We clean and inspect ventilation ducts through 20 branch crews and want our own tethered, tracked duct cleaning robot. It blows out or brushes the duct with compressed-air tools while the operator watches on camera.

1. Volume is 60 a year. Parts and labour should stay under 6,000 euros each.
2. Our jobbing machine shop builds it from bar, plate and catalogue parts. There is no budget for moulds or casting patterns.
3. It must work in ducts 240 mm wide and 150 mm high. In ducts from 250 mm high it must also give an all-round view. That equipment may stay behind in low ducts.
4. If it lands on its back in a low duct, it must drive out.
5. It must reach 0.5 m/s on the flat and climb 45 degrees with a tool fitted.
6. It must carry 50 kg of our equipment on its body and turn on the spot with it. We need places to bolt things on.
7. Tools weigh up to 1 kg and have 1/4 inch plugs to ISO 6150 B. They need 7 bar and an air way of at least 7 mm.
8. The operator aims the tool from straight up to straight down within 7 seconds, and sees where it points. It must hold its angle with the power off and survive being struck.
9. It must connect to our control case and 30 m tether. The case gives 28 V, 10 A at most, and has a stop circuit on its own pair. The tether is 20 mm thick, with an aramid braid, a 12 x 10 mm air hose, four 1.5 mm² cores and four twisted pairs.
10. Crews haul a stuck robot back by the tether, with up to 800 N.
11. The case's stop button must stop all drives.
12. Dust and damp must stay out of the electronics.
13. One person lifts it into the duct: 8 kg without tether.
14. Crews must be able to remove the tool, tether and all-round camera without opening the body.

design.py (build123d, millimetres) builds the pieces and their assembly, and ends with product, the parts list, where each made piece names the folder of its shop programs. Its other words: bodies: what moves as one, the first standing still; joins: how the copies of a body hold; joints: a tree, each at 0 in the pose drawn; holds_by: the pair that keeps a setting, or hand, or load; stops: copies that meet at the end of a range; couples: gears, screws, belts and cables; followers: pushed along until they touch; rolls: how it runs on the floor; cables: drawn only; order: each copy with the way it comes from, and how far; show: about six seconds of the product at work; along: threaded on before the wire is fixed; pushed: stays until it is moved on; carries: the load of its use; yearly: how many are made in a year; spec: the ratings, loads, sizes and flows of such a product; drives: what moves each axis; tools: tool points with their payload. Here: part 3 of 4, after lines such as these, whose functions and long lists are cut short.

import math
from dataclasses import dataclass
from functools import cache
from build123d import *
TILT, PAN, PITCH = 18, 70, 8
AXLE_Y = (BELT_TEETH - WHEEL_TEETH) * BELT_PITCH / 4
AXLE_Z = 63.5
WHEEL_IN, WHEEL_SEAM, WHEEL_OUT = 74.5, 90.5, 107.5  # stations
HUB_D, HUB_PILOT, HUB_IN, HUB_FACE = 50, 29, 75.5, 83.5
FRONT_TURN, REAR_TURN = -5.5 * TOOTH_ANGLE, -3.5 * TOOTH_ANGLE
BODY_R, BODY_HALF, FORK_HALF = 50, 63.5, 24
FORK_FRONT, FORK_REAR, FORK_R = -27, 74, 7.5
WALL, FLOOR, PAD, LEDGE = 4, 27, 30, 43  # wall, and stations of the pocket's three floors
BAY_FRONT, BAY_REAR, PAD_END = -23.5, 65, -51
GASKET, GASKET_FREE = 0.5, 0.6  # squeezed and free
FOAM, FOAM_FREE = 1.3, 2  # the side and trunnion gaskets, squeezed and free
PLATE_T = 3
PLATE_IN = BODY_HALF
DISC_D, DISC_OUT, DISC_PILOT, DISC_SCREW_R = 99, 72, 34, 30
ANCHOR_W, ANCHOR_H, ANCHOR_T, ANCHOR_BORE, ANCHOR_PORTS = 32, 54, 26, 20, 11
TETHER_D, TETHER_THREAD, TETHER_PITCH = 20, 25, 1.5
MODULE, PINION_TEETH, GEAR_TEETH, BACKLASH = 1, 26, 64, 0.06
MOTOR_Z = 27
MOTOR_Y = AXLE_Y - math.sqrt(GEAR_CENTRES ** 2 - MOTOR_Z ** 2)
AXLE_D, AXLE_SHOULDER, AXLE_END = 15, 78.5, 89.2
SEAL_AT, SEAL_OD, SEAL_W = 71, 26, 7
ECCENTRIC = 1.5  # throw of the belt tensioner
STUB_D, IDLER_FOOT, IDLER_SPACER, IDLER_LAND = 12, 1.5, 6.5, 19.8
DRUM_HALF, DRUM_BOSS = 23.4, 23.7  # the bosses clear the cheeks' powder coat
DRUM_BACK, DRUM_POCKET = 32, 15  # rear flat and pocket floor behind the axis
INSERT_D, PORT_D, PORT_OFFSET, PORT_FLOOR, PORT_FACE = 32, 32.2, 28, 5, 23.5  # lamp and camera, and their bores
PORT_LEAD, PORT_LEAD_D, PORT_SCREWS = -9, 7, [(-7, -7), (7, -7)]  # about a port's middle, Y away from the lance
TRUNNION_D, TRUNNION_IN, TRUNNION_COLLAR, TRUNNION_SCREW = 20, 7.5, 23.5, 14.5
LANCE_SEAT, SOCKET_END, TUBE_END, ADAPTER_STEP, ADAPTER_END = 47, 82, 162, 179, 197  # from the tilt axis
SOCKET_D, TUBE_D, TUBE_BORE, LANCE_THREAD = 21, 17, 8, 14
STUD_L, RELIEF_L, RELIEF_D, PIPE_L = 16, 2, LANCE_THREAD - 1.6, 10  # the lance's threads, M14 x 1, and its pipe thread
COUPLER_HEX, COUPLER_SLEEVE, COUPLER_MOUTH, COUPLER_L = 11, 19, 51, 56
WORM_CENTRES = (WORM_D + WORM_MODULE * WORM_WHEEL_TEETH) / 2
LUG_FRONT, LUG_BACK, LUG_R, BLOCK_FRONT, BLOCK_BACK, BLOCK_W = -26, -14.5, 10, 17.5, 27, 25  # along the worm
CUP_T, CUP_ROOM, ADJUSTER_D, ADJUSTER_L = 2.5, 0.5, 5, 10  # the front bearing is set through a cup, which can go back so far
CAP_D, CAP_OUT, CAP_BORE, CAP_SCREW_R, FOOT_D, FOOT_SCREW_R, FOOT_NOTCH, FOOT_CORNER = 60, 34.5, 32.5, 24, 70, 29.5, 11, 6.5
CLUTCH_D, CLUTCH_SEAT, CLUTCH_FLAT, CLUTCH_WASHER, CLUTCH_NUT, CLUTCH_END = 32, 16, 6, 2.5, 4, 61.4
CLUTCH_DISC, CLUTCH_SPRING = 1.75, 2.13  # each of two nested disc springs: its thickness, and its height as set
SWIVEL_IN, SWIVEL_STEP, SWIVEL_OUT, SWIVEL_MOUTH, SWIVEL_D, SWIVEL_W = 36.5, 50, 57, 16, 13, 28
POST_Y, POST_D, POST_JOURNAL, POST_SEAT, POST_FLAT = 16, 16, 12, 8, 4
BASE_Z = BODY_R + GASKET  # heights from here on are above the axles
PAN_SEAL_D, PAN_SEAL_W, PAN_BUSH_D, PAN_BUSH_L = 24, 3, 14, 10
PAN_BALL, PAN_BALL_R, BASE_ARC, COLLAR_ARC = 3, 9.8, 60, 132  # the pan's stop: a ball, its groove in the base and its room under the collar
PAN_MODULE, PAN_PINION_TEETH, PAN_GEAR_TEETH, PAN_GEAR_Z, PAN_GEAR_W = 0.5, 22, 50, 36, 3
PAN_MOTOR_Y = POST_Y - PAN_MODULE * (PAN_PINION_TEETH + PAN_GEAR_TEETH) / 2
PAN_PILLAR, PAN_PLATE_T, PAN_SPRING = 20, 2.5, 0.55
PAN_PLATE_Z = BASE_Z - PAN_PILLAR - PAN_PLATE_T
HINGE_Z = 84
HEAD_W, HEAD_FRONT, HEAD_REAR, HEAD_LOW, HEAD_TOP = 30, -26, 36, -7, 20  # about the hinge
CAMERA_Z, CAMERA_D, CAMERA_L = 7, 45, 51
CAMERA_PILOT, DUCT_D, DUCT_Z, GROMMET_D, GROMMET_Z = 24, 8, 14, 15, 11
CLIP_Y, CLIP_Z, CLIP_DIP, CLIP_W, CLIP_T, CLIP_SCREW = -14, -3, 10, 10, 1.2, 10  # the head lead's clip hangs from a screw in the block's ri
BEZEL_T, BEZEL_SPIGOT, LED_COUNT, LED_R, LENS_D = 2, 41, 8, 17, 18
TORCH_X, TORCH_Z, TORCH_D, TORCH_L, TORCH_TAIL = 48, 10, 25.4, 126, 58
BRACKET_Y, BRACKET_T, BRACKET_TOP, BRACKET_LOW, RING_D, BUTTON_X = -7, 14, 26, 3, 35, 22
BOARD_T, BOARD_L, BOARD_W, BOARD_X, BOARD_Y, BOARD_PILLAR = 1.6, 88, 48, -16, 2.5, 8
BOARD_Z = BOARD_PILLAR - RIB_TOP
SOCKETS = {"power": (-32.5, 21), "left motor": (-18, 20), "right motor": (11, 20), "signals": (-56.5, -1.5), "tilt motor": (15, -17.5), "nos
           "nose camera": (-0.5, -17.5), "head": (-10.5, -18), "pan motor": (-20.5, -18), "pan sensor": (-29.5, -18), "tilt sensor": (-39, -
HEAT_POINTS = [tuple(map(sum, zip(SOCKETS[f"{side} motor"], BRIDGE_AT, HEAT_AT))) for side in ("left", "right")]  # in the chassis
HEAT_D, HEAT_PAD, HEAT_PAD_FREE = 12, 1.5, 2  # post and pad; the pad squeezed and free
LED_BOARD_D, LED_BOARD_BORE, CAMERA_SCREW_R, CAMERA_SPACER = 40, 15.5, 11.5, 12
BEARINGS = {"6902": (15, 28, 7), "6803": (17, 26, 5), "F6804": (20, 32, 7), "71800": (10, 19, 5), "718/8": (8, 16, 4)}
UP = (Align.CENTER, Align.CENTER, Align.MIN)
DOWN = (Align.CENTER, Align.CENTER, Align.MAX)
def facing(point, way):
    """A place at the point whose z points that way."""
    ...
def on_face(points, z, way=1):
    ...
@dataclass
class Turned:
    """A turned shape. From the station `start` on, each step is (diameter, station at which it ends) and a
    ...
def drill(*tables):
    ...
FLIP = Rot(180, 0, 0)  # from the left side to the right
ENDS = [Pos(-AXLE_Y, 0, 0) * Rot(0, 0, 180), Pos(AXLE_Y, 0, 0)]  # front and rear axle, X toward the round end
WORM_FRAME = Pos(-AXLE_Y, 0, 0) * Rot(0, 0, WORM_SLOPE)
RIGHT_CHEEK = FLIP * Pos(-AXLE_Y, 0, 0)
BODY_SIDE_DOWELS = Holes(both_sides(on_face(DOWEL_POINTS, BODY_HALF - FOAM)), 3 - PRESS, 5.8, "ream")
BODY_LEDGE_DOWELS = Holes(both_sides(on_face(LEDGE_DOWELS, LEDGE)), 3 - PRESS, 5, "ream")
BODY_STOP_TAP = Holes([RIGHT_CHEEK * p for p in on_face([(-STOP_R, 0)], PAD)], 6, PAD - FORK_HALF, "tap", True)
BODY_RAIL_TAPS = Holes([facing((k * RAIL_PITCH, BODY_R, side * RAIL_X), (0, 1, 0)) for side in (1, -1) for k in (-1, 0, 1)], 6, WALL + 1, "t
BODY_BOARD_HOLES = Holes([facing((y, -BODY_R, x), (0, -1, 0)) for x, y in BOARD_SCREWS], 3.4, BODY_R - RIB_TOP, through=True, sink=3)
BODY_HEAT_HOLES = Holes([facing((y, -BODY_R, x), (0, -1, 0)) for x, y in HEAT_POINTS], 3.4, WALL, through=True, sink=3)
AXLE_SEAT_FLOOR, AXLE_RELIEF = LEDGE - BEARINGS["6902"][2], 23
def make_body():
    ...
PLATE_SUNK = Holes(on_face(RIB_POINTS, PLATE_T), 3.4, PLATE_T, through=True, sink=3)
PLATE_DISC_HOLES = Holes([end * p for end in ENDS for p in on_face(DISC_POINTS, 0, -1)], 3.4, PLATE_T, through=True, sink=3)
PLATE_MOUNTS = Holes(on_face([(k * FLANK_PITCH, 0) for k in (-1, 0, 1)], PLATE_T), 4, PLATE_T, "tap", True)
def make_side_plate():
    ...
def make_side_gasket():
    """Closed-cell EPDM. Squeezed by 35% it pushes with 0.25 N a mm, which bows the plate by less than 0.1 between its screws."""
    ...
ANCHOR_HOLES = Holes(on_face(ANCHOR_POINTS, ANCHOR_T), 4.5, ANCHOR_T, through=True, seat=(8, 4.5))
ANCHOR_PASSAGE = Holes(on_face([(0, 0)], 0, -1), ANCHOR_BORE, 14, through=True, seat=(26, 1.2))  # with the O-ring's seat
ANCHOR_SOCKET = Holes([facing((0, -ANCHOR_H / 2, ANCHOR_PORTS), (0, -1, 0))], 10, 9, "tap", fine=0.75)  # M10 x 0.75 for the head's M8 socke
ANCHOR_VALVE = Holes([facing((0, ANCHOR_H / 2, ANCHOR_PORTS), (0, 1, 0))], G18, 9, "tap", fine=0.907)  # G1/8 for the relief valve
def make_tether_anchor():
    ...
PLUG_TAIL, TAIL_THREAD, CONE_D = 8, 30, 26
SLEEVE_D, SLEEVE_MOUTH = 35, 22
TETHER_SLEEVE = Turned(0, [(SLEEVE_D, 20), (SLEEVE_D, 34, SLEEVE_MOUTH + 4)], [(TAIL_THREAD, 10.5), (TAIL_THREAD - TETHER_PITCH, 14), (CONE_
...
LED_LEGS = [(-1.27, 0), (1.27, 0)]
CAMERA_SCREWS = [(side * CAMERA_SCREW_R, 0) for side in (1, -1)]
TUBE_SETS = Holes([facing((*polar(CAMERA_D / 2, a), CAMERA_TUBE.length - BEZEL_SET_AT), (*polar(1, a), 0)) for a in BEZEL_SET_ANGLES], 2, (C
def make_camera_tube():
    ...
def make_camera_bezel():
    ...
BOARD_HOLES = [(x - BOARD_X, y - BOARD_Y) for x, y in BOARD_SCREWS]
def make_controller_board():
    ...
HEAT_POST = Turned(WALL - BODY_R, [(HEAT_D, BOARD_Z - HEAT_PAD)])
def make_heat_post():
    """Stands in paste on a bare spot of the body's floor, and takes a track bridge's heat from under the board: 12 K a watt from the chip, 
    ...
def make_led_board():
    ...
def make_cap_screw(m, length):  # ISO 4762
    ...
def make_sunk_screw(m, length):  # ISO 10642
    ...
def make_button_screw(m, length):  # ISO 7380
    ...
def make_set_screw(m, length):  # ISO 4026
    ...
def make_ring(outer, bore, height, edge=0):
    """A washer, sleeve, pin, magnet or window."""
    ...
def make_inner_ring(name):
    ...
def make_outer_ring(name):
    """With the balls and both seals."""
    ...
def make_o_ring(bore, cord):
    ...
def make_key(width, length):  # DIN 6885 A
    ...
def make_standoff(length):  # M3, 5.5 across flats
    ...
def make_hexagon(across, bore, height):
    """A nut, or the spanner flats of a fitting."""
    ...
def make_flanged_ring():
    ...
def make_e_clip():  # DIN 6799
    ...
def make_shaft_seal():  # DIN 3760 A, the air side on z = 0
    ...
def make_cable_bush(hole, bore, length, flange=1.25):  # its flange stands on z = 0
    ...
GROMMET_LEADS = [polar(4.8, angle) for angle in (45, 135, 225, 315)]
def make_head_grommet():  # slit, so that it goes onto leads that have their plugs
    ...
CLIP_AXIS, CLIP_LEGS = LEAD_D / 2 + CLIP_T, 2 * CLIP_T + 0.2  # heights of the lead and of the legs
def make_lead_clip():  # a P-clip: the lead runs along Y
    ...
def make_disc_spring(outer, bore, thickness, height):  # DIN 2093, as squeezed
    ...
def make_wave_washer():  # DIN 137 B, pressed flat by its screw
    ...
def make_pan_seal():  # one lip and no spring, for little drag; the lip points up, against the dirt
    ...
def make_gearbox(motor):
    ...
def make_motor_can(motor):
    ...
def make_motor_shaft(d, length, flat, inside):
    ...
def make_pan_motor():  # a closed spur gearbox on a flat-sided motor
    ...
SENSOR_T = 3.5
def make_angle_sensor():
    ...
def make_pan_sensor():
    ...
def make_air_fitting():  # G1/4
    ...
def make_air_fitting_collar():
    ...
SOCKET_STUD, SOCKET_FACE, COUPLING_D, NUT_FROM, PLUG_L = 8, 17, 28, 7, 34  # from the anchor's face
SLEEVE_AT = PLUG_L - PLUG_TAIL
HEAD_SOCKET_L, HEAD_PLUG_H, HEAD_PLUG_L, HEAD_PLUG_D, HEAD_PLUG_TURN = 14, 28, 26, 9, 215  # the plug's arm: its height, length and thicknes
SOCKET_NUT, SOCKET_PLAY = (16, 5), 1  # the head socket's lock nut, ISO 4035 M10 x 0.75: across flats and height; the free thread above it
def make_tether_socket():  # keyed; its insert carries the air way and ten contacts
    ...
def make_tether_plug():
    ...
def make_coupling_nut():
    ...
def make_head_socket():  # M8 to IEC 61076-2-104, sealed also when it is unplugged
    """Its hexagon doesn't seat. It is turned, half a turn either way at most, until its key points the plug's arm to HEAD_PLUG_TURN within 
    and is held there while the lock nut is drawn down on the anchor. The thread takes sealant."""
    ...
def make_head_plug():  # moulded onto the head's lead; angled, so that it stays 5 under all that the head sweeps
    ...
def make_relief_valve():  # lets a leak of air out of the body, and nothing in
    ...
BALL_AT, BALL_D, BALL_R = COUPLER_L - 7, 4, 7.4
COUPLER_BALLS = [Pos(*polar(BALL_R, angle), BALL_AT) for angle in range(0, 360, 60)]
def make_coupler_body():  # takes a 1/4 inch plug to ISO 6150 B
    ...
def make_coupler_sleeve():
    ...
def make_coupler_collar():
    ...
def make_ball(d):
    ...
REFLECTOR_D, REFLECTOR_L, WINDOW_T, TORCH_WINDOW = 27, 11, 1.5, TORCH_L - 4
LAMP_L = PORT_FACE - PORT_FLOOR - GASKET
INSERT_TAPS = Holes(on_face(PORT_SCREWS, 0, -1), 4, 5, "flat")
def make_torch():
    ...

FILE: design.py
def make_lamp_body():
    with BuildPart() as lamp:
        revolve(Turned(0, [(INSERT_D, LAMP_L)], [(0, LAMP_L - WINDOW_T - REFLECTOR_L), (REFLECTOR_D + 0.1, LAMP_L)], 0.3).section())
        drill(INSERT_TAPS)
    return lamp.part


@cache
def make_reflector():
    r = REFLECTOR_D / 2
    with BuildPart() as reflector:
        with BuildSketch(Plane.XZ):
            with BuildLine():
                Polyline((4, 0.5), (4, 0), (6, 0), (r, 8), (r, REFLECTOR_L), (r - 0.6, REFLECTOR_L))
                ThreePointArc((r - 0.6, REFLECTOR_L), (9.3, 5), (4, 0.5))
            make_face()
        revolve()
    return reflector.part


@cache
def make_emitter():
    with BuildPart() as led:
        Cylinder(3.9, 2, align=UP)
        with Locations((0, 0, 2)):
            Sphere(2.8, arc_size1=0, align=UP)
    return led.part


def make_led():  # 5 mm, with its leads
    with BuildPart() as led:
        with BuildSketch(Plane.XZ):
            with BuildLine():
                Polyline((0, 8.6), (0, 0), (2.9, 0), (2.9, 1), (2.5, 1), (2.5, 6.1))
                RadiusArc((2.5, 6.1), (0, 8.6), -2.5)
            make_face()
        revolve()
        with Locations(*LED_LEGS):
            Box(0.5, 0.5, 4, align=DOWN)
    return led.part


def make_nose_camera():
    with BuildPart() as camera:
        revolve(Turned(0, [(INSERT_D, LAMP_L), (19, LAMP_L + 2), (15, LAMP_L + 6)], [(0, LAMP_L + 4), (10, LAMP_L + 6)], 0.6).section())
        drill(INSERT_TAPS)
    return camera.part


def make_head_camera():
    """A board camera with an M12 lens."""
    with BuildPart() as camera:
        revolve(Turned(0, [(32, BOARD_T), (16, 9), (12, 15), (14, 20)], [(0, 18), (10, 20)], 0.3).section())
        with Locations((0, 0, 18)):
            add(make_lens())
        with Locations(*CAMERA_SCREWS):
            Hole(1.1)
    return camera.part


@cache
def make_lens():
    with BuildPart() as lens:
        with BuildSketch(Plane.XZ):
            with BuildLine():
                Polyline((0, 1.8), (0, 0), (4.95, 0), (4.95, 0.6))
                RadiusArc((4.95, 0.6), (0, 1.8), -11)
            make_face()
        revolve()
    return lens.part


def make_button():
    with BuildPart() as button:
        revolve(Turned(-10, [(CROSS_BUTTON_TAPS.d, 0), (11, 3), (8, 4.5)], edge=0.5).section().moved(Pos(0, 0, -10)))
    return button.part


def make_button_cap():
    with BuildPart() as cap:
        Cylinder(3, 5, align=UP)
        fillet(cap.edges().group_by(Axis.Z)[-1], 1)
    return cap.part


# ================================================================ where things stand
CHASSIS = Pos(0, 0, AXLE_Z)
LEFT = CHASSIS * Plane.YZ.location
RIGHT = LEFT * FLIP
SIDES = [LEFT, RIGHT]
FRONTS, REARS = [side * ENDS[0] for side in SIDES], [side * ENDS[1] for side in SIDES]
IDLERS = [side * Pos(-AXLE_Y, 0, 0) * Rot(0, 0, FRONT_TURN) for side in SIDES]
DRIVERS = [rear * Rot(0, 0, REAR_TURN) for rear in REARS]
WHEELS = DRIVERS + IDLERS
MOTORS = [side * Pos(MOTOR_Y, MOTOR_Z, LEDGE) for side in SIDES]
MESH = math.degrees(math.atan2(MOTOR_Z, MOTOR_Y - AXLE_Y))
PINIONS = [motor * Rot(0, 0, MESH + 180 + (MESH - REAR_TURN) * GEAR_TEETH / PINION_TEETH + 180 / PINION_TEETH) for motor in MOTORS]
NOSE = LEFT * Pos(-AXLE_Y, 0, 0) * Rot(0, 0, -TILT)
NOSE_RIGHT = NOSE * FLIP
DRUM_AT = NOSE * Pos(0, 0, DRUM.start)
LANCE = NOSE * Rot(0, -90, 0)  # z along the lance, y up
NOSE_BACK = NOSE * Rot(0, 90, 0) * Pos(0, 0, DRUM_BACK)
LAMP, NOSE_CAMERA = [LANCE * Rot(0, 0, turn) * Pos(0, PORT_OFFSET, PORT_FLOOR + GASKET) for turn in (0, 180)]
COUPLER = LANCE * Pos(0, 0, ADAPTER_END)
BRACKET = LEFT * WORM_FRAME * Pos(0, 0, PAD)
WORM_AXIS = BRACKET * Pos(0, -WORM_CENTRES, WORM_HEIGHT) * Plane.YZ.location  # z along the worm, x toward the wheel
TILT_MOTOR_AT = WORM_AXIS * Pos(0, 0, BLOCK_BACK) * FLIP
CHEEK = LEFT * RIGHT_CHEEK
FITTING = CHEEK * Pos(0, 0, CAP_OUT) * SWIVEL_THREAD.places[0]
ANCHOR = CHASSIS * Pos(0, FORK_REAR, 0) * Rot(-90, 0, 0)
TETHER = ANCHOR * Pos(0, 0, ANCHOR_T)
HEAD_SOCKET = ANCHOR * ANCHOR_SOCKET.places[0]
HEAD_PLUG = Pos(HEAD_SOCKET.position) * Rot(0, 0, HEAD_PLUG_TURN)
STUBS = [front * Pos(0, ECCENTRIC, 0) for front in FRONTS]
BOARD = CHASSIS * Pos(BOARD_X, BOARD_Y, BOARD_Z)
BASE = CHASSIS * Pos(0, 0, BASE_Z)
PAN_PLATE = CHASSIS * Pos(0, 0, PAN_PLATE_Z)
PAN_SHAFT = CHASSIS * Pos(0, PAN_MOTOR_Y, 0) * Rot(0, 0, 90 + (-90 - PAN) * PAN_GEAR_TEETH / PAN_PINION_TEETH + 180 / PAN_PINION_TEETH)
TURRET = CHASSIS * Pos(0, POST_Y, 0) * Rot(0, 0, PAN)
HINGE = TURRET * Pos(0, 0, HINGE_Z) * Rot(0, 90, 0)
HEAD = TURRET * Pos(0, 0, HINGE_Z) * Rot(-PITCH, 0, 0)
FORWARD = HEAD * Rot(90, 0, 0)  # x to the left, y up, z forward
CROSS = FORWARD * Pos(0, 0, -BRACKET_Y - BRACKET_T)
CAMERA = FORWARD * Pos(0, CAMERA_Z, -HEAD_FRONT)
BEZEL_AT = CAMERA * Pos(0, 0, CAMERA_L + BEZEL_T - BEZEL.length)
GROMMET = HEAD * Pos(0, HEAD_REAR, GROMMET_Z) * Rot(-90, 0, 0)
CLIP = HEAD * Plane((-HEAD_W / 2, CLIP_Y, CLIP_Z), x_dir=(0, 0, 1), z_dir=(-1, 0, 0)).location * Rot(0, 0, CLIP_DIP) * Pos(-CLIP_SCREW, 0, 0)
PAN_SENSOR = PAN_PLATE * Pos(0, POST_Y, 0) * FLIP
HEAD_CAMERA = BEZEL_AT * Pos(0, 0, -2 * BOARD_T - CAMERA_SPACER)
TORCHES = [FORWARD * Pos(side * TORCH_X, TORCH_Z, -TORCH_TAIL) for side in (1, -1)]
SQUEEZE = (GASKET - GASKET_FREE) / 2


def at(frames, station, part):
    """A copy at that station of each frame."""
    return [frame * Pos(0, 0, station) * part for frame in frames]


def fitted(frames, station, places, part, lift=0):
    """A copy in each of the holes of a piece that stands at that station of each frame."""
    return [frame * Pos(0, 0, station) * place * Pos(0, 0, lift) * part for frame in frames for place in places]


def keyed(frames, radius, key, station, turn=0):
    return [frame * Rot(0, 0, turn) * Pos(radius - key[2], 0, station) * Rot(0, 90, 0) * make_key(*key[:2]) for frame in frames]


if __name__ == "__main__":
    axle_bearings = [frame * Pos(0, 0, station) for station in (AXLE_SEAT_FLOOR, PLATE_IN) for frame in REARS]

    idler_bearings = [frame * Pos(0, 0, station) for station in IDLER_BEARINGS for frame in FRONTS]
    assembly = Compound(children=[
        LEFT * make_body(),  # Body-1
        *at(SIDES, BODY_HALF - (FOAM + FOAM_FREE) / 2, make_side_gasket()),  # Side gasket
        *at(SIDES, PLATE_IN, make_side_plate()),  # Side plate
        *fitted(SIDES, PLATE_IN, PLATE_SUNK.places, make_sunk_screw(3, 10)),  # Side plate screw
        *fitted(SIDES, PLATE_IN, PLATE_MOUNTS.places, make_set_screw(4, PLATE_T)),  # Side blanking screw
        *fitted([LEFT], 0, BODY_RAIL_TAPS.places, make_set_screw(6, WALL)),  # Top blanking screw
        *fitted([LEFT], 0, BODY_SIDE_DOWELS.places, make_ring(3, 0, 10, 0.3), -BODY_SIDE_DOWELS.depth),  # Side plate dowel
        *at(REARS, DRIVE_HOUSING.start, make_drive_housing()),  # Drive housing
        *at(FRONTS, IDLER_HOUSING.start, make_idler_housing()),  # Idler housing
        *fitted(SIDES, PLATE_IN, PLATE_DISC_HOLES.places, make_sunk_screw(3, 8)),  # Housing screw
        *fitted([side * end for side in SIDES for end in ENDS], DRIVE_HOUSING.start, disc_holes(DRIVE_HOUSING)[1].seats, make_cap_screw(3, 12)),  # Rim screw
        ANCHOR * make_tether_anchor(),  # Tether anchor-1
        ANCHOR * Pos(0, 0, ANCHOR_PASSAGE.seat[1] / 2) * make_o_ring(23, CORD),  # Anchor O-ring-1
        *fitted([ANCHOR], 0, ANCHOR_HOLES.seats, make_cap_screw(4, 30)),  # Anchor screw
        TETHER * make_tether_socket(),  # Tether socket-1
        TETHER * make_tether_plug(),  # Tether plug-1
        TETHER * Pos(0, 0, NUT_FROM) * make_coupling_nut(),  # Tether plug nut-1
        TETHER * Pos(0, 0, SLEEVE_AT) * make_tether_sleeve(),  # Tether sleeve-1
        TETHER * Pos(0, 0, SLEEVE_AT + TETHER_SLEEVE.length) * make_cable_bush(SLEEVE_MOUTH, TETHER_D, 6),  # Sleeve bush-1
        TETHER * Pos(0, 0, PLUG_L) * make_tether_cone(),  # Tether cone-1
        HEAD_SOCKET * make_head_socket(),  # Head socket-1
        HEAD_SOCKET * make_hexagon(SOCKET_NUT[0], ANCHOR_SOCKET.d, SOCKET_NUT[1]),  # Head socket nut-1
        HEAD_PLUG * make_head_plug(),  # Head plug-1
        ANCHOR * ANCHOR_VALVE.places[0] * make_relief_valve(),  # Relief valve-1
        CHASSIS * facing((0, BAY_REAR, 0), (0, -1, 0)) * make_cable_bush(ANCHOR_BORE, 17, 12),  # Tether bush-1

        *at(SIDES, LEDGE, make_motor_plate()),  # Motor plate
        *fitted(SIDES, LEDGE, MOTOR_PLATE_FIXING.places, make_cap_screw(4, 12)),  # Motor plate screw
        *fitted([LEFT], 0, BODY_LEDGE_DOWELS.places, make_ring(3, 0, 10, 0.3), -BODY_LEDGE_DOWELS.depth),  # Motor plate dowel
        *at(MOTORS, 0, make_gearbox(DRIVE_MOTOR)),  # Drive gearbox
        *at(MOTORS, 0, make_motor_can(DRIVE_MOTOR)),  # Drive motor
        *at(PINIONS, 0, make_motor_shaft(DRIVE_MOTOR.shaft_d, DRIVE_MOTOR.shaft, DRIVE_MOTOR.flat, DRIVE_MOTOR.deep)),  # Drive motor shaft
        *fitted(SIDES, LEDGE, MOTOR_PLATE_HOLES.places, make_cap_screw(3, 10)),  # Drive motor screw
        *at(PINIONS, PINION.start - LEDGE, make_drive_pinion()),  # Drive pinion
        *fitted(PINIONS, PINION.start - LEDGE, PINION_SET.places, make_set_screw(5, 6)),  # Pinion set screw
        *at(DRIVERS, GEAR.start, make_drive_gear()),  # Drive gear
        *at(DRIVERS, AXLE.start, make_drive_axle()),  # Drive axle
        *keyed(DRIVERS, AXLE_D / 2, GEAR_KEY, GEAR_KEY_AT),  # Gear key
        *at(axle_bearings, 0, make_outer_ring("6902")),  # Axle bearing outer
        *at(axle_bearings, 0, make_inner_ring("6902")),  # Axle bearing inner
        *fitted(REARS, SEAL_AT + SEAL_W, [FLIP], make_shaft_seal()),  # Axle seal
        *at(DRIVERS, DRIVE_HUB.start, make_drive_hub()),  # Drive hub
        *at(DRIVERS, HUB_WASHER_AT, make_ring(18, 6.4, 1.6)),  # Hub washer
        *at(DRIVERS, HUB_WASHER_AT + 1.6, make_button_screw(6, 12)),  # Hub screw

        *at(IDLERS, IDLER_HUB.start, make_idler_hub()),  # Idler hub
        *at(idler_bearings, 0, make_outer_ring("6803")),  # Idler bearing outer
        *at(idler_bearings, 0, make_inner_ring("6803")),  # Idler bearing inner
        *at(FRONTS, IDLER_BEARINGS[1] - IDLER_SPACER, make_idler_spacer()),  # Idler spacer
        *at(FRONTS, DISC_OUT, make_idler_foot()),  # Idler foot
        *at(STUBS, STUB.start, make_stub_axle()),  # Stub axle
        *at(FRONTS, ECCENTRIC_PIN.start, make_eccentric()),  # Eccentric
        *fitted(FRONTS, ECCENTRIC_PIN.start, ECCENTRIC_HOLE.places, make_button_screw(6, 12)),  # Eccentric screw
        *at(WHEELS, WHEEL.start, make_wheel()),  # Wheel
        *at(WHEELS, WHEEL_RING.start, make_wheel_ring()),  # Wheel ring
        *fitted(WHEELS, WHEEL_RING.start, RING_DOWEL.places, make_ring(3, 0, 10, 0.3), -RING_DOWEL.depth),  # Ring dowel
        *fitted(WHEELS, HUB_FACE, on_face(RING_POINTS, 0, -1), make_cap_screw(4, 16)),  # Ring screw
        *fitted(WHEELS, WHEEL.start, WHEEL_HOLES.seats, make_cap_screw(5, 10)),  # Wheel screw
        *at(SIDES, WHEEL_SEAM, make_track_belt()),  # Track belt
        *at(SIDES, WHEEL_SEAM, make_track_tread()),  # Track tread

        DRUM_AT * make_nose_drum(),  # Nose drum-1
        NOSE_BACK * Pos(0, 0, SQUEEZE) * make_nose_gasket(),  # Nose gasket-1
        NOSE_BACK * Pos(0, 0, GASKET) * make_nose_cover(),  # Nose cover-1
        *fitted([NOSE_BACK], GASKET, COVER_HOLES.places, make_sunk_screw(3, 10)),  # Nose cover screw
        *fitted([DRUM_AT], 0, DRUM_TOOL_TAPS.seats, make_set_screw(4, 6)),  # Blanking screw
        LAMP * make_lamp_body(),  # Nose lamp body-1
        LAMP * Pos(0, 0, LAMP_L - WINDOW_T - REFLECTOR_L) * make_reflector(),  # Nose lamp reflector-1
        LAMP * Pos(0, 0, LAMP_L - WINDOW_T - REFLECTOR_L) * make_emitter(),  # Nose lamp LED-1
        LAMP * Pos(0, 0, LAMP_L - WINDOW_T) * make_ring(REFLECTOR_D, 0, WINDOW_T),  # Nose lamp glass-1
        LAMP * Pos(0, 0, LAMP_L) * make_lamp_hood(),  # Lamp hood-1
        NOSE_CAMERA * make_nose_camera(),  # Nose camera-1
        NOSE_CAMERA * Pos(0, 0, LAMP_L + 4) * make_lens(),  # Nose camera lens-1
        *at([LAMP, NOSE_CAMERA], SQUEEZE - GASKET, make_port_gasket()),  # Port gasket
        *fitted([DRUM_AT], 0, DRUM_PORT_HOLES.places, make_cap_screw(4, 25)),  # Port screw
        LANCE * Pos(0, 0, LANCE_SOCKET.start) * make_lance_socket(),  # Lance socket-1
        LANCE * Pos(0, 0, LANCE_TUBE.start) * make_lance_tube(),  # Lance tube-1
        LANCE * Pos(0, 0, LANCE_ADAPTER.start) * make_lance_adapter(),  # Lance adapter-1
        COUPLER * make_coupler_body(),  # Coupler body-1
        COUPLER * make_coupler_collar(),  # Coupler collar-1
        COUPLER * Pos(0, 0, COUPLER_SLEEVE) * make_coupler_sleeve(),  # Coupler sleeve-1
        *fitted([COUPLER], 0, COUPLER_BALLS, make_ball(BALL_D)),  # Coupler ball

        *at([NOSE, NOSE_RIGHT], COLLAR_AT - BEARINGS["F6804"][2], make_flanged_ring()),  # Trunnion bearing outer
        *at([NOSE, NOSE_RIGHT], COLLAR_AT - BEARINGS["F6804"][2], make_inner_ring("F6804")),  # Trunnion bearing inner
        *keyed([NOSE, NOSE_RIGHT], TRUNNION_D / 2, TRUNNION_KEY, TRUNNION_KEY_AT, 180),  # Trunnion key
        *fitted([DRUM_AT], 0, DRUM_LOCKS.seats, make_ring(7, 3.2, 0.5)),  # Trunnion washer
        *fitted([DRUM_AT], 0, DRUM_LOCKS.seats, make_cap_screw(3, 16), 0.5),  # Trunnion screw
        NOSE * Pos(0, 0, TRUNNION_FLOOR + (FOAM - FOAM_FREE) / 2) * make_trunnion_gasket(),  # Trunnion gasket-1
        NOSE * Pos(0, 0, WIRE_TRUNNION.start) * make_wire_trunnion(),  # Wire trunnion-1
        *fitted([NOSE], WIRE_TRUNNION.start, WIRE_TRUNNION_EXIT.places, make_cable_bush(WIRE_TRUNNION_EXIT.d, *WIRE_BUSH)),  # Wire bush
        LEFT * WORM_FRAME * Pos(0, 0, WORM_WHEEL_IN) * Rot(0, 0, -90) * make_worm_wheel(),  # Worm wheel-1
        NOSE * Pos(0, 0, WORM_WHEEL_OUT) * make_clutch_washer(),  # Clutch washer-1
        *[NOSE * Pos(0, 0, WORM_WHEEL_OUT + CLUTCH_WASHER + k * CLUTCH_DISC) * make_disc_spring(31.5, 16.3, CLUTCH_DISC, CLUTCH_SPRING) for k in (0, 1)],  # Clutch spring
        NOSE * Pos(0, 0, WORM_WHEEL_OUT + CLUTCH_WASHER + CLUTCH_DISC + CLUTCH_SPRING) * make_hexagon(22, CLUTCH_SEAT, CLUTCH_NUT),  # Clutch nut-1
        BRACKET * make_worm_bracket(),  # Worm bracket-1
        *fitted([BRACKET], 0, BRACKET_HOLES.places, make_sunk_screw(4, 10)),  # Bracket screw
        WORM_AXIS * Pos(0, 0, WORM.start) * make_worm(),  # Worm-1
        *fitted([WORM_AXIS], WORM.start, WORM_SET.places, make_set_screw(3, 3), -0.25),  # Worm set screw
        WORM_AXIS * Pos(0, 0, WORM.start) * make_outer_ring("718/8"),  # Worm front bearing outer-1
        WORM_AXIS * Pos(0, 0, WORM.start) * make_inner_ring("718/8"),  # Worm front bearing inner-1
        WORM_AXIS * Pos(0, 0, WORM_REAR_BEARING) * make_outer_ring("71800"),  # Worm rear bearing outer-1
        WORM_AXIS * Pos(0, 0, WORM_REAR_BEARING) * make_inner_ring("71800"),  # Worm rear bearing inner-1
        WORM_AXIS * Pos(0, 0, WORM_END) * make_worm_spacer(),  # Worm spacer-1
        WORM_AXIS * Pos(0, 0, WORM_CUP.start) * make_worm_cup(),  # Worm cup-1
        WORM_AXIS * Pos(0, 0, WORM_CUP.start - ADJUSTER_L) * FLIP * make_set_screw(ADJUSTER_D, ADJUSTER_L),  # Worm adjuster-1
        WORM_AXIS * Pos(0, 0, LUG_FRONT) * FLIP * Rot(0, 0, 30) * make_hexagon(8, ADJUSTER_D, 2.5),  # Worm adjuster nut-1
        TILT_MOTOR_AT * make_gearbox(TILT_MOTOR),  # Tilt gearbox-1
        TILT_MOTOR_AT * Rot(0, 0, 90) * make_motor_can(TILT_MOTOR),  # Tilt motor-1
        TILT_MOTOR_AT * Rot(0, 0, -90) * make_motor_shaft(TILT_MOTOR.shaft_d, TILT_MOTOR.shaft, TILT_MOTOR.flat, TILT_MOTOR.deep),  # Tilt motor shaft-1
        *fitted([TILT_MOTOR_AT], BLOCK_BACK - BLOCK_FRONT, on_face(TILT_MOTOR.points, 0), make_cap_screw(3, 16)),  # Tilt motor screw
        NOSE_RIGHT * Pos(0, 0, AIR_TRUNNION.start) * make_air_trunnion(),  # Air trunnion-1
        *[NOSE_RIGHT * Pos(0, 0, station) * make_o_ring(10.5, CORD) for _, station in AIR_RINGS[::2]],  # Air O-ring
        NOSE_RIGHT * Pos(0, 0, AIR_RINGS[1][1]) * make_o_ring(13.5, CORD),  # Swivel O-ring-1
        NOSE_RIGHT * Pos(0, 0, SWIVEL_OUT - 3) * make_ring(6, 0, 2.5, 0.2),  # Sensor magnet-1
        CHEEK * Pos(0, 0, PAD) * make_bearing_cap(),  # Bearing cap-1
        *fitted([CHEEK], PAD, CAP_HOLES.places, make_sunk_screw(4, 10)),  # Bearing cap screw
        *fitted([LEFT], 0, BODY_STOP_TAP.places, make_cap_screw(6, 10)),  # Stop screw
        CHEEK * Pos(0, 0, CAP_OUT) * make_swivel_block(),  # Swivel block-1
        *fitted([CHEEK], CAP_OUT, SWIVEL_HOLES.seats, make_cap_screw(4, 30)),  # Swivel screw
        FITTING * make_air_fitting(),  # Air fitting-1
        FITTING * make_air_fitting_collar(),  # Air fitting collar-1
        CHEEK * Pos(0, 0, SWIVEL_OUT) * make_angle_sensor(),  # Angle sensor-1
        *fitted([CHEEK], SWIVEL_OUT + SENSOR_T, on_face(SENSOR_POINTS, 0), make_button_screw(3, 8)),  # Sensor screw

        BOARD * make_controller_board(),  # Controller board-1
        *fitted([BOARD], -BOARD_PILLAR, on_face(BOARD_HOLES, 0), make_standoff(BOARD_PILLAR)),  # Board standoff
        *fitted([BOARD], BOARD_T, on_face(BOARD_HOLES, 0), make_cap_screw(3, 5)),  # Board screw
        *fitted([LEFT], 0, BODY_BOARD_HOLES.places, make_sunk_screw(3, 12)),  # Belly screw
        *fitted([CHASSIS], HEAT_POST.start, on_face(HEAT_POINTS, 0), make_heat_post()),  # Heat post
        *fitted([CHASSIS], BOARD_Z - HEAT_PAD, on_face(HEAT_POINTS, 0), make_ring(HEAT_D, 0, HEAT_PAD_FREE)),  # Heat pad
        *fitted([LEFT], 0, BODY_HEAT_HOLES.places, make_sunk_screw(3, 12)),  # Heat post screw

        BASE * Pos(0, 0, SQUEEZE - GASKET) * make_base_gasket(),  # Base gasket-1
        BASE * make_head_base(),  # Head base-1
        *fitted([BASE], 0, BASE_HOLES.seats, make_cap_screw(3, 10)),  # Base screw
        CHASSIS * Pos(0, POST_Y - PAN_BALL_R, BALL_Z) * make_ball(PAN_BALL),  # Stop ball-1
        CHASSIS * Pos(0, POST_Y, BUSH_TOP - PAN_BUSH_L) * make_ring(PAN_BUSH_D, POST_JOURNAL, PAN_BUSH_L, 0.15),  # Post bush-1
        CHASSIS * Pos(0, POST_Y, BASE_TOP - PAN_SEAL_W) * make_pan_seal(),  # Pan seal-1
        *fitted([BASE], -PAN_PILLAR, on_face(PILLAR_POINTS, 0), make_standoff(PAN_PILLAR)),  # Pan standoff
        *fitted([BASE], 0, BASE_PILLAR_HOLES.places, make_sunk_screw(3, 12)),  # Pan standoff screw
        PAN_PLATE * make_pan_plate(),  # Pan plate-1
        *fitted([PAN_PLATE], 0, PAN_PLATE_FIXING.places, make_cap_screw(3, 10)),  # Pan plate screw
        PAN_PLATE * Pos(0, PAN_MOTOR_Y, 0) * make_pan_motor(),  # Pan motor-1
        PAN_SHAFT * Pos(0, 0, PAN_PLATE_Z) * make_motor_shaft(PAN_MOTOR.shaft_d, PAN_MOTOR.shaft, PAN_MOTOR.flat, PAN_MOTOR.deep),  # Pan motor shaft-1
        *fitted([PAN_PLATE], 0, PAN_PLATE_HOLES.places, make_cap_screw(2, 5)),  # Pan motor screw
        PAN_SHAFT * Pos(0, 0, PAN_PINION.start) * make_pan_pinion(),  # Pan pinion-1
        *fitted([PAN_SHAFT], PAN_PINION.start, PAN_PINION_SET.places, make_set_screw(2, 3)),  # Pan pinion set screw
        TURRET * Pos(0, 0, PAN_GEAR.start) * make_pan_gear(),  # Pan gear-1
        TURRET * Pos(0, 0, PAN_GEAR.start) * FLIP * make_disc_spring(16, 8.2, 0.4, PAN_SPRING),  # Pan clutch spring-1
        TURRET * Pos(0, 0, PAN_CLIP_Z) * make_ring(*PAN_WASHER),  # Pan clutch washer-1

        TURRET * Pos(0, 0, PAN_CLIP_Z - PAN_CLIP[2]) * make_e_clip(),  # Pan clutch clip-1
        TURRET * Pos(0, 0, SPINDLE.start) * make_pan_spindle(),  # Pan spindle-1
        TURRET * Pos(0, 0, SPINDLE.start) * make_ring(6, 0, 2.5, 0.2),  # Sensor magnet-2
        PAN_SENSOR * make_pan_sensor(),  # Pan sensor-1
        *fitted([PAN_SENSOR], PAN_SENSOR_T, on_face(PAN_SENSOR_POINTS, 0), make_cap_screw(2, 5)),  # Pan sensor screw
        *fitted([TURRET], POST.start, POST_DIMPLE.places, make_set_screw(3, 5), 5 - POST_DIMPLE.depth),  # Post set screw
        TURRET * Pos(0, 0, POST.start) * make_post(),  # Post-1
        HINGE * Pos(0, 0, POST_FLAT) * make_ring(10, 5.3, 1),  # Friction washer-1
        HINGE * Pos(0, 0, HINGE_SEAT) * make_wave_washer(),  # Wave washer-1
        HINGE * Pos(0, 0, HINGE_SEAT + 0.5) * make_button_screw(5, 16),  # Hinge screw-1
        HEAD * make_head_block(),  # Head block-1
        GROMMET * make_head_grommet(),  # Lead bush-1
        CLIP * make_lead_clip(),  # Lead clip-1
        CLIP * Pos(CLIP_SCREW, 0, CLIP_LEGS) * make_ring(9, 4.3, 0.8),  # Lead clip washer-1
        CLIP * Pos(CLIP_SCREW, 0, CLIP_LEGS + 0.8) * make_button_screw(4, 10),  # Lead clip screw-1
        CROSS * make_cross_bracket(),  # Cross bracket-1
        *fitted([CROSS], 0, CROSS_SADDLE_HOLES.places, make_sunk_screw(4, 12)),  # Saddle screw
        *fitted([CROSS], 0, CROSS_BUTTON_TAPS.places, make_button()),  # Light switch
        *fitted([CROSS], 0, CROSS_BUTTON_TAPS.places, make_button_cap(), 4.5),  # Light switch cap
        *at(TORCHES, 0, make_torch()),  # Torch
        *at(TORCHES, TORCH_WINDOW - REFLECTOR_L, make_reflector()),  # Torch reflector
        *at(TORCHES, TORCH_WINDOW - REFLECTOR_L, make_emitter()),  # Torch LED
        *at(TORCHES, TORCH_WINDOW, make_ring(29.9, 0, WINDOW_T)),  # Torch glass
        *fitted([CROSS], 0, CROSS_SETS.places, make_set_screw(4, 5), 5 - (RING_D - TORCH_D) / 2),  # Torch set screw
        CAMERA * Pos(0, 0, CAMERA_TUBE.start) * make_camera_tube(),  # Camera tube-1
        *fitted([CAMERA], 3, on_face(CAMERA_POINTS, 0), make_cap_screw(4, 10)),  # Camera tube screw
        BEZEL_AT * make_camera_bezel(),  # Camera bezel-1
        *fitted([CAMERA], CAMERA_TUBE.start, TUBE_SETS.places, make_set_screw(2, 3)),  # Bezel set screw
        BEZEL_AT * Pos(0, 0, BEZEL.length - 2) * make_ring(LENS_D, 0, WINDOW_T),  # Camera window-1
        BEZEL_AT * Pos(0, 0, -BOARD_T) * make_led_board(),  # LED board-1
        *fitted([BEZEL_AT], 0, LED_PLACES, make_led()),  # Ring LED
        *fitted([HEAD_CAMERA], BOARD_T, on_face(CAMERA_SCREWS, 0), make_ring(4, 2.2, CAMERA_SPACER)),  # Camera spacer
        HEAD_CAMERA * make_head_camera(),  # Head camera-1
        *fitted([HEAD_CAMERA], 0, on_face(CAMERA_SCREWS, 0, -1), make_cap_screw(2, 20)),  # Camera screw
    ])

# ================================================================ product
def copies(name, *numbers):
    return [f"{name}-{k}" for k in numbers]


def some(name, count, group=0):
    """The group'th run of so many copies."""
    return copies(name, *range(group * count + 1, (group + 1) * count + 1))


def ones(*names, k=1):
    return [f"{name}-{k}" for name in names]


def point(place, *local):
    return [round(v, 3) for v in (place * Pos(*local)).position]


def along(place, *local):
    return [round(v, 5) for v in (place * Pos(*(local or (0, 0, 1)))).position - place.position]


def put(names, way=None, travel=0, **more):
    return {"put": [names] if isinstance(names, str) else names, **({"from": way, "travel": travel} if way else {}), **more}


def aside(name, steps, way, travel):
    """Built on the bench, then put in as one."""
    return [{"group": name, "steps": steps}, put("@" + name, way, travel)]


def minus(way):
    return [-v for v in way]


def made(name, material, finish, **more):
    return {name: {"folder": name.lower().replace(" ", "_"), "material": material, "finish": finish, **more}}


def bought(what, *names, **more):
    return {name: {"bought": what, **more} for name in names}


def part_of(what, name, material, finish, grams, **more):
    return {name: {"bought": what, "material": material, "finish": finish, "grams": grams, **more}}


def thread(male, d, pitch, z0, z1, x=0, y=0):
    return {"male": male, "d": d, "pitch": pitch, "from": [x, y, z0], "to": [x, y, z1]}


ALUMINIUM, STAINLESS, STEEL, BRASS, NITRILE = "aluminium 6061-T6", "stainless steel 303", "steel C45", "brass C360", "rubber NBR"
BLACK, PALE = "#0d0d0f anodised", "#dcd8c4 paint"
TRACK = "endless timing belt 270 DH, 54 teeth, 685.8 long, 29 wide, faced with red natural rubber"
DRIVE_UNIT = "planetary gear motor 36 mm, 24 V 42 W, for 12 to 30 V, 200 rpm at 1.5 N m, 4.5 peak, shaft on ball bearings, encoder"
TILT_UNIT = "planetary gear motor 32 mm, 24 V 22 W, 200 rpm, 0.7 N m"
PAN_UNIT = "spur gear motor 16 mm, 12 V, 30 rpm at 0.1 N m, 0.3 peak"
TETHER_CONNECTOR = "hybrid connector M28 x 1.5, one air way of 8 mm for 10 bar, 2 poles 16 A and 8 poles 2 A, IP68"
COUPLER_UNIT = "quick air coupler ISO 6150 B 1/4 inch, G1/4 female, straight through, 16 bar"
FITTING_UNIT = "push-in pneumatic fitting G1/4, 10 mm tube, straight, 10 bar"
TORCH_UNIT, LAMP_UNIT = "LED torch 1 inch, 12 V 3 W, IP67, lead and plug from its tail", "LED spot lamp module 32 mm, 12 V 3 W, IP67"
NOSE_CAMERA_UNIT, HEAD_CAMERA_UNIT = "colour camera module 32 mm, 3.6 mm lens, 12 V 1 W, IP67", "colour board camera 32 mm, M12 lens 3.6 mm, 12 V 1 W"
SWITCH_UNIT = "latching push switch M7 x 0.75, 1 A 30 V, sealed, with potted lead and plug"
INSERT_THREADS = [thread(False, 4, 0.7, 0, INSERT_TAPS.depth, x, y) for x, y in PORT_SCREWS]
FORWARD_WAY, REARWARD, UPWARD, DOWNWARD = [0, -1, 0], [0, 1, 0], [0, 0, 1], [0, 0, -1]
SIDE_NAMES = ["left", "right"]


def bearing(name, size):
    return bought(f"BEARING {size}", f"{name} outer", f"{name} inner")


def special_bearing(what, name, outer_grams, inner_grams):
    return {**part_of(what, f"{name} outer", "steel 100Cr6", "steel", outer_grams), **part_of(what, f"{name} inner", "steel 100Cr6", "steel", inner_grams)}


def rings(name, k):
    return ones(f"{name} outer", f"{name} inner", k=k)


def motor_taps(motor):
    return [thread(False, 3, 0.5, 0, -motor.deep, x, y) for x, y in motor.points]


def standoff(name, length, grams):
    return part_of(f"hexagon standoff M3 x {length}, female-female, 5.5 across flats, brass", name, "brass", "brass", grams,
                   threads=[thread(False, 3, 0.5, 0, length / 2), thread(False, 3, 0.5, length, length / 2)])


def wheel_copies(k):
    return ones("Wheel", "Wheel ring", "Ring dowel", k=k + 1) + some("Ring screw", 4, k) + some("Wheel screw", 2, k)


def track_bodies(k):
    side, n = SIDE_NAMES[k], k + 1
    return {f"{side} drive wheel": wheel_copies(k) + ones("Drive axle", "Drive gear", "Gear key", "Drive hub", "Hub washer", "Hub screw", k=n) + copies("Axle bearing inner", n, n + 2),
            f"{side} idler wheel": wheel_copies(k + 2) + ones("Idler hub", k=n) + copies("Idler bearing outer", n, n + 2),
            f"{side} pinion": ones("Drive motor shaft", "Drive pinion", "Pinion set screw", k=n)}


def track_joints(k):
    side = SIDE_NAMES[k]
    return [{"name": f"{side} {name}", "type": "hinge", "on": "frame", "moves": f"{side} {body}", "at": point(place, 0, 0, station), "axis": [1, 0, 0]}
            for name, body, place, station in (("track", "drive wheel", REARS[k], PLATE_IN), ("idler", "idler wheel", FRONTS[k], HUB_FACE), ("motor", "pinion", MOTORS[k], 0))]


def track_couples(k):
    side, n = SIDE_NAMES[k], k + 1
    return [*[{"follows": f"{side} idler", "drive": f"{side} track", "between": copies(half, n + 2, n), "belt": f"Track belt-{n}"} for half in ("Wheel", "Wheel ring")],
            {"follows": f"{side} motor", "drive": f"{side} track", "ratio": -GEAR_TEETH / PINION_TEETH, "between": ones("Drive pinion", "Drive gear", k=n)}]


def track_joins(k):
    n = k + 1
    pairs = [ones("Axle seal", "Drive housing", k=n), ones("Stub axle", "Idler housing", k=n), *[ones("Ring dowel", "Wheel ring", k=wheel) for wheel in (n, n + 2)]]
    pairs += [(ring, f"Drive axle-{n}") for ring in copies("Axle bearing inner", n, n + 2)] + [(ring, f"Idler hub-{n}") for ring in copies("Idler bearing outer", n, n + 2)]
    return [[*pair, "press"] for pair in pairs]


def drive_steps(k):
    """What goes into a rear cheek. Both bearings are pressed onto the axle on the bench, and slide into their seats by hand."""
    side, n, out = SIDE_NAMES[k], k + 1, along(SIDES[k])
    return [
        *aside(f"{side} motor", [
            put(ones("Drive gearbox", "Drive motor", "Drive motor shaft", k=n)), put(f"Motor plate-{n}", out, 25), put(some("Drive motor screw", 4, k), out, 20),
            put(f"Drive pinion-{n}", out, 20), put(f"Pinion set screw-{n}", along(PINIONS[k], 1, 0, 0), 12)], out, 125),
        put(some("Motor plate screw", 2, k), out, 30),
        *aside(f"{side} axle", [
            put(f"Drive axle-{n}"), put(rings("Axle bearing", n), minus(out), 10), put(f"Gear key-{n}", along(DRIVERS[k], 1, 0, 0), 10), put(f"Drive gear-{n}", out, 45),
            put(rings("Axle bearing", n + 2), out, 30)], out, 35)]


def track_steps(k):
    """Closes a side, and hangs its wheels and belt."""
    side, n, out = SIDE_NAMES[k], k + 1, along(SIDES[k])
    steps = [
        put(f"Side gasket-{n}", out, 35),
        *aside(f"{side} side", [
            put(f"Side plate-{n}"), put(f"Drive housing-{n}", out, 10), *aside(f"{side} stub", [put(f"Idler housing-{n}"), put(f"Stub axle-{n}", minus(out), 30)], out, 10),
            put(some("Housing screw", 8, k), minus(out), 15), put(f"Axle seal-{n}", out, 12), put(some("Side blanking screw", 3, k), out, 8)], out, 35),
        put(some("Side plate screw", 4, k) + some("Rim screw", 4, k), out, 20),
        put(f"Drive hub-{n}", out, 20), put(f"Hub washer-{n}", out, 10), put(f"Hub screw-{n}", out, 20),
        *aside(f"{side} idler", [
            put(f"Idler hub-{n}"), put(rings("Idler bearing", n + 2), out, 10), put(f"Idler spacer-{n}", minus(out), 15), put(rings("Idler bearing", n), minus(out), 8),
            put(f"Eccentric-{n}", out, 25), put(f"Idler foot-{n}", minus(out), 8)], out, 20),
        put(f"Eccentric screw-{n}", out, 20)]
    return steps + [
        *aside(f"{side} track kit", [
            put(ones("Track belt", "Track tread", k=n)),
            *[step for wheel in (n, n + 2) for step in aside(f"ring {wheel}", [put(f"Wheel ring-{wheel}"), put(f"Ring dowel-{wheel}", minus(out), 10)], out, 25)],
            put(copies("Wheel", n, n + 2), minus(out), 25),
            put(some("Ring screw", 4, k) + some("Ring screw", 4, k + 2), minus(out), 30)], out, 25),
        put(some("Wheel screw", 2, k) + some("Wheel screw", 2, k + 2), out, 35)]


LEFTWARD, RIGHTWARD = along(LEFT), along(RIGHT)
AHEAD, BEHIND, WORM_WAY = along(LANCE), minus(along(LANCE)), along(WORM_AXIS)
HEAD_WAY, HEAD_UP, HINGE_WAY = along(FORWARD), along(HEAD), along(HINGE)
NOSE_LAMP = ones("Nose lamp body", "Nose lamp reflector", "Nose lamp LED", "Nose lamp glass")
TILT_AXIS = point(NOSE, 0, 0, 0)
TILT_RANGE = [-90 - TILT, 90 - TILT]

# The nose's two leads lie coiled in the drum's left bore while it goes into the fork. They are then hooked out through the bearing
# and drawn through the wire trunnion, which goes in with the whole worm drive.
NOSE_STEPS = [
    put(rings("Trunnion bearing", 1), LEFTWARD, 45), put(rings("Trunnion bearing", 2), RIGHTWARD, 45),
    *aside("nose", [
        put("Nose drum-1"), put("Trunnion gasket-1", LEFTWARD, 20), put(some("Port gasket", 2), AHEAD, 50), *aside("lamp", [put(NOSE_LAMP), put("Lamp hood-1", AHEAD, 10)], AHEAD, 50),
        put(ones("Nose camera", "Nose camera lens"), AHEAD, 50), put(some("Port screw", 4), BEHIND, 45), put(some("Blanking screw", 4), AHEAD, 15), put("Trunnion key-1", LEFTWARD, 20), put("Trunnion key-2", RIGHTWARD, 20),
        put("Nose gasket-1", BEHIND, 5), put("Nose cover-1", BEHIND, 8), put(some("Nose cover screw", 4), BEHIND, 15)], FORWARD_WAY, 105),
    *aside("air trunnion", [
        put("Air trunnion-1"), put("Air O-ring-1", LEFTWARD, 8), put("Swivel O-ring-1", RIGHTWARD, 20), put("Air O-ring-2", RIGHTWARD, 8),
        put("Sensor magnet-1", RIGHTWARD, 6)], RIGHTWARD, 65),
    *aside("worm drive", [
        put("Worm bracket-1"), put("Worm cup-1", WORM_WAY, 50),
        *aside("worm", [put(ones("Tilt gearbox", "Tilt motor", "Tilt motor shaft")), put("Worm spacer-1", minus(WORM_WAY), 20),
                        *aside("worm shaft", [put("Worm-1"), put(rings("Worm rear bearing", 1), WORM_WAY, 10), put(rings("Worm front bearing", 1), minus(WORM_WAY), 10)], minus(WORM_WAY), 20)],
               WORM_WAY, 50),
        put(some("Tilt motor screw", 4), minus(WORM_WAY), 18), *[put(name, minus(WORM_WAY), 8) for name in ones("Worm adjuster", "Worm adjuster nut")],
        put("Worm set screw-1", along(WORM_AXIS, 0, 1, 0), 8), put("Worm wheel-1", along(BRACKET, 0, 1, 0), 15),
        *aside("wire trunnion", [put("Wire trunnion-1"), put("Wire bush-1", along(NOSE, 0, 1, 0), 15)], RIGHTWARD, 35),
        *[put(name, LEFTWARD, 20) for name in ones("Clutch washer") + some("Clutch spring", 2) + ones("Clutch nut")]], LEFTWARD, 60),
    put(some("Bracket screw", 3), LEFTWARD, 45),
    *[put(some(name, 2), along(DRUM_AT * DRUM_LOCKS.places[0]), 50) for name in ("Trunnion washer", "Trunnion screw")],
    put("Stop screw-1", RIGHTWARD, 45), put("Bearing cap-1", RIGHTWARD, 40), put(some("Bearing cap screw", 3), RIGHTWARD, 45),
    *aside("swivel", [put("Swivel block-1"), put(ones("Air fitting", "Air fitting collar"), REARWARD, 12)], RIGHTWARD, 35),
    put(some("Swivel screw", 2), RIGHTWARD, 40), put("Angle sensor-1", RIGHTWARD, 12), put(some("Sensor screw", 2), RIGHTWARD, 15)]

BASE_STEPS = [
    put("Base gasket-1", UPWARD, 10),
    *aside("head base", [
        put("Head base-1"), put("Post bush-1", UPWARD, 20), put("Stop ball-1", UPWARD, 10),
        *aside("spindle", [put("Pan spindle-1"), put("Sensor magnet-2", DOWNWARD, 6)], UPWARD, 35), put("Pan seal-1", UPWARD, 12),
        *[put(name, DOWNWARD, 18) for name in ones("Pan gear", "Pan clutch spring", "Pan clutch washer")], put("Pan clutch clip-1", along(TURRET, -1, 0, 0), 12),
        *aside("pan motor", [
            put(ones("Pan motor", "Pan motor shaft")), put("Pan plate-1", UPWARD, 15), put(some("Pan motor screw", 2), UPWARD, 10), put("Pan pinion-1", UPWARD, 12),
            put("Pan pinion set screw-1", along(PAN_SHAFT, 1, 0, 0), 6), put(some("Pan standoff", 2), UPWARD, 10), put(some("Pan plate screw", 2), DOWNWARD, 12),
            put("Pan sensor-1", DOWNWARD, 8), put(some("Pan sensor screw", 2), DOWNWARD, 10)], DOWNWARD, 25),
        put(some("Pan standoff screw", 2), UPWARD, 15)], UPWARD, 65),
    put(some("Base screw", 4), UPWARD, 15)]

# Switches and torches go in lead first. All five leads then pass the block's duct and are plugged into the LED board, before the camera is shut.
# Once the head stands in its spindle, its lead is laid round the post, clockwise from above, and plugged in.
HEAD_STEPS = [
    *aside("head", [
        put("Head block-1"), put("Friction washer-1", minus(HEAD_UP), 15), put("Post-1", DOWNWARD, 20), put("Wave washer-1", HINGE_WAY, 10), put("Hinge screw-1", HINGE_WAY, 22),
        *[put(name, minus(HINGE_WAY), 12) for name in ones("Lead clip", "Lead clip washer", "Lead clip screw")],
        put("Cross bracket-1", HEAD_UP, 25), put(some("Saddle screw", 2), HEAD_UP, 15),
        *[put(ones("Light switch", "Light switch cap", k=n), HEAD_UP, 15) for n in (1, 2)],
        *[put(ones("Torch", "Torch reflector", "Torch LED", "Torch glass", k=n), HEAD_WAY, 70) for n in (1, 2)], put(some("Torch set screw", 2), minus(HEAD_UP), 8),
        put("Camera tube-1", HEAD_WAY, 8), put(some("Camera tube screw", 2), HEAD_WAY, 60),
        *aside("camera", [
            put("Camera bezel-1"), put("Camera window-1", HEAD_WAY, 6),
            *aside("ring light", [put("LED board-1"), put(some("Ring LED", LED_COUNT), HEAD_WAY, 8)], minus(HEAD_WAY), 15),
            put(some("Camera spacer", 2), minus(HEAD_WAY), 10), put("Head camera-1", minus(HEAD_WAY), 25), put(some("Camera screw", 2), minus(HEAD_WAY), 25)], HEAD_WAY, 30),
        *[put(f"Bezel set screw-{k + 1}", along(CAMERA * place), 6) for k, place in enumerate(TUBE_SETS.places)],
        put("Lead bush-1", minus(HEAD_WAY), 10)], UPWARD, 15),
    put("Post set screw-1", along(TURRET * POST_DIMPLE.places[0]), 22), put("Head plug-1", UPWARD, 10)]


def via(body, place, local, way):
    return [body, point(place, *local), along(place, *way)]


def inside(x, y, z, *way):
    """A cable's point in the chassis."""
    return via("frame", CHASSIS, (x, y, z), way)


def plugged(socket, pin=0):
    x, y = SOCKETS[socket]
    return inside(x + pin, y, BOARD_Z + BOARD_T + 1, 0, 0, -1)


def cable(d, *through, finish="black rubber"):
    return {"d": d, "finish": finish, "through": list(through)}


def from_tether(x, z):
    """From the back of the tether's socket, through anchor and bush."""
    return [inside(x, y, z, 0, -1, 0) for y in (FORK_REAR + ANCHOR_T + 2, BAY_REAR - 3)]


def on_head(x, y, z, *way):
    return via("head", HEAD, (x, y, z), way)


def into_head(side, up):
    """A thin lead's way through the grommet and the duct, beside the head's own lead."""
    hole, duct = GROMMET_LEADS[0][0], 2.1
    return [*[on_head(side * hole, y, GROMMET_Z + up * hole, 0, -1, 0) for y in (HEAD_REAR + 4, HEAD_REAR - 7)],
            *[on_head(side * duct, y, DUCT_Z + up * duct, 0, -1, 0) for y in (HEAD_REAR - HEAD_GROMMET.depth, HEAD_FRONT - 4)]]


ENCODER_X, ENCODER_Y = DRIVE_MOTOR.gearbox + DRIVE_MOTOR.can + DRIVE_MOTOR.encoder / 2 - LEDGE, MOTOR_Y - 0.45 * DRIVE_MOTOR.can_d - 3
PAN_MOTOR_END = PAN_PLATE_Z - PAN_MOTOR.gearbox - PAN_MOTOR.can
HEAD_SOCKET_Y = FORK_REAR + ANCHOR_PORTS
LEAD_WIND = [(-6, -13, -53), (12, -22, 0), (27, -14, 55), (28.5, 3, 112)]  # the head's lead on the base, about the post: place and heading
LEAD_BEND = 14  # its radius where it turns back to the grommet
CAMERA_GAP = 18.2  # radius at which the leads pass the head camera's board

product = {
    "name": "Tracked duct cleaning robot",
    "yearly": 60,
    "pieces": {
        **made("Body", ALUMINIUM, PALE), **made("Side plate", ALUMINIUM, PALE),
        **{k: v for name in ("Drive housing", "Idler housing", "Tether anchor", "Wheel", "Wheel ring", "Drive hub", "Idler hub", "Nose drum", "Nose cover", "Head base", "Post", "Pan spindle",
                             "Head block", "Cross bracket", "Camera tube", "Camera bezel") for k, v in made(name, ALUMINIUM, BLACK).items()},
        **{k: v for name in ("Motor plate", "Worm bracket", "Bearing cap", "Pan plate", "Heat post") for k, v in made(name, ALUMINIUM, "aluminium").items()},
        **{k: v for name in ("Nose gasket", "Port gasket", "Base gasket") for k, v in made(name, NITRILE, "black rubber").items()},
        **made("Side gasket", "foam", "black rubber"),
        **{k: v for name in ("Drive pinion", "Drive gear", "Eccentric", "Stub axle", "Idler foot", "Idler spacer", "Worm cup") for k, v in made(name, STEEL, "blackened steel").items()},
        **{k: v for name in ("Drive axle", "Air trunnion") for k, v in made(name, STAINLESS, "stainless steel").items()},
        **{k: v for name in ("Pan gear", "Pan pinion", "Swivel block", "Tether cone") for k, v in made(name, BRASS, "brass").items()},
        **made("Wire trunnion", STAINLESS, "stainless steel", threads=[thread(True, CLUTCH_SEAT, 1, WIRE_TRUNNION.length, WIRE_TRUNNION.z(WORM_WHEEL_OUT + CLUTCH_WASHER))]),
        **made("Worm", STEEL, "steel"), **made("Lamp hood", ALUMINIUM, "polished aluminium"),
        **made("Clutch washer", "stainless steel 304", "stainless steel"), **made("Worm spacer", "stainless steel 304", "stainless steel"),
        **made("Lance socket", ALUMINIUM, BLACK, threads=[thread(True, LANCE_THREAD, 1, 0, STUD_L - RELIEF_L), thread(False, LANCE_THREAD, 1, LANCE_SOCKET.length, LANCE_SOCKET.length - STUD_L)]),
        **made("Lance tube", ALUMINIUM, BLACK, threads=[thread(True, LANCE_THREAD, 1, 0, STUD_L - RELIEF_L), thread(True, LANCE_THREAD, 1, LANCE_TUBE.length, LANCE_TUBE.length - STUD_L + RELIEF_L)]),
        **made("Lance adapter", ALUMINIUM, BLACK, threads=[thread(False, LANCE_THREAD, 1, 0, STUD_L)]),
        **made("Nose drum", ALUMINIUM, BLACK, threads=[{"male": False, "d": LANCE_THREAD, "pitch": 1, "from": [-LANCE_SEAT, 0, DRUM_BOSS], "to": [STUD_L - LANCE_SEAT, 0, DRUM_BOSS]}]),
        **made("Tether sleeve", ALUMINIUM, BLACK, threads=[thread(False, TAIL_THREAD, TETHER_PITCH, 0, SLEEVE_THREAD.depth)]),
        **made("Trunnion gasket", "foam", "black rubber"),
        **made("Controller board", "FR4", "green plastic"), **made("LED board", "FR4", "black plastic"),

        **part_of(TRACK, "Track belt", "rubber CR", "#1c1a19 plastic", 85, flexible=True), **part_of(TRACK, "Track tread", "rubber NR", "#c8402e plastic", 110, flexible=True),
        **part_of(DRIVE_UNIT, "Drive gearbox", "steel", "steel", 152, threads=motor_taps(DRIVE_MOTOR)), **part_of(DRIVE_UNIT, "Drive motor", "steel", "zinc steel", 220),
        **part_of(DRIVE_UNIT, "Drive motor shaft", "steel", "steel", 11),
        **part_of(TILT_UNIT, "Tilt gearbox", "steel", "steel", 115, threads=motor_taps(TILT_MOTOR)), **part_of(TILT_UNIT, "Tilt motor", "steel", "zinc steel", 150),
        **part_of(TILT_UNIT, "Tilt motor shaft", "steel", "steel", 5),
        **part_of(PAN_UNIT, "Pan motor", "steel", "zinc steel", 23, threads=[thread(False, 2, 0.4, 0, -PAN_MOTOR.deep, x) for x, _ in PAN_MOTOR_POINTS]),
        **part_of(PAN_UNIT, "Pan motor shaft", "steel", "steel", 0.8),
        **part_of("absolute magnetic angle sensor 25 mm, 12 bit, 5 V, analogue output", "Angle sensor", "PBT", "black plastic", 4),
        **part_of("disc magnet 6 x 2.5, magnetised across its diameter, neodymium", "Sensor magnet", "neodymium magnet", "nickel", 0.53),
        **part_of("absolute magnetic angle sensor 25 x 14 mm, 360 degrees, 12 bit, 5 V, analogue output", "Pan sensor", "PBT", "black plastic", 2),
        **part_of("throated worm wheel, module 1.25, 36 teeth, for a single-start worm of 15, bore 16, CuSn12", "Worm wheel", "phosphor bronze", "bronze", 98),
        **bearing("Axle bearing", "6902"), **bearing("Idler bearing", "6803"),
        **special_bearing("flanged ball bearing F6804-2RS, 20 x 32 x 7, flange 35 x 1.5", "Trunnion bearing", 13, 7),
        **special_bearing("angular contact ball bearing 718/8, 25 degrees, 8 x 16 x 4", "Worm front bearing", 2.1, 1.1),
        **special_bearing("angular contact ball bearing 71800, 25 degrees, 10 x 19 x 5", "Worm rear bearing", 3.3, 1.9),
        **part_of("plain bush 12 x 14 x 10, plastic", "Post bush", "acetal (POM)", "black plastic", 0.6),
        **part_of("rotary shaft seal G 16 x 24 x 3, one lip, no spring, nbr", "Pan seal", NITRILE, "black rubber", 1.3),
        **part_of("rotary shaft seal 15 x 26 x 7, type A, nbr", "Axle seal", NITRILE, "black rubber", 5.5),
        **bought("ORING 23x1.5", "Anchor O-ring"), **bought("ORING 10.5x1.5", "Air O-ring"), **bought("ORING 13.5x1.5", "Swivel O-ring"),
        **part_of("disc spring 31.5 x 16.3 x 1.75 to DIN 2093 A, 2.45 high, set to 2.13 for 2450 N", "Clutch spring", "spring steel", "blackened steel", 7.8),
        **part_of("disc spring 16 x 8.2 x 0.4 to DIN 2093 C, 0.9 high, set to 0.55 for 150 N", "Pan clutch spring", "spring steel", "blackened steel", 0.45),
        **part_of("shim ring 8 x 14 x 1, steel, DIN 988", "Pan clutch washer", "steel strip, cold rolled", "steel", 0.8),
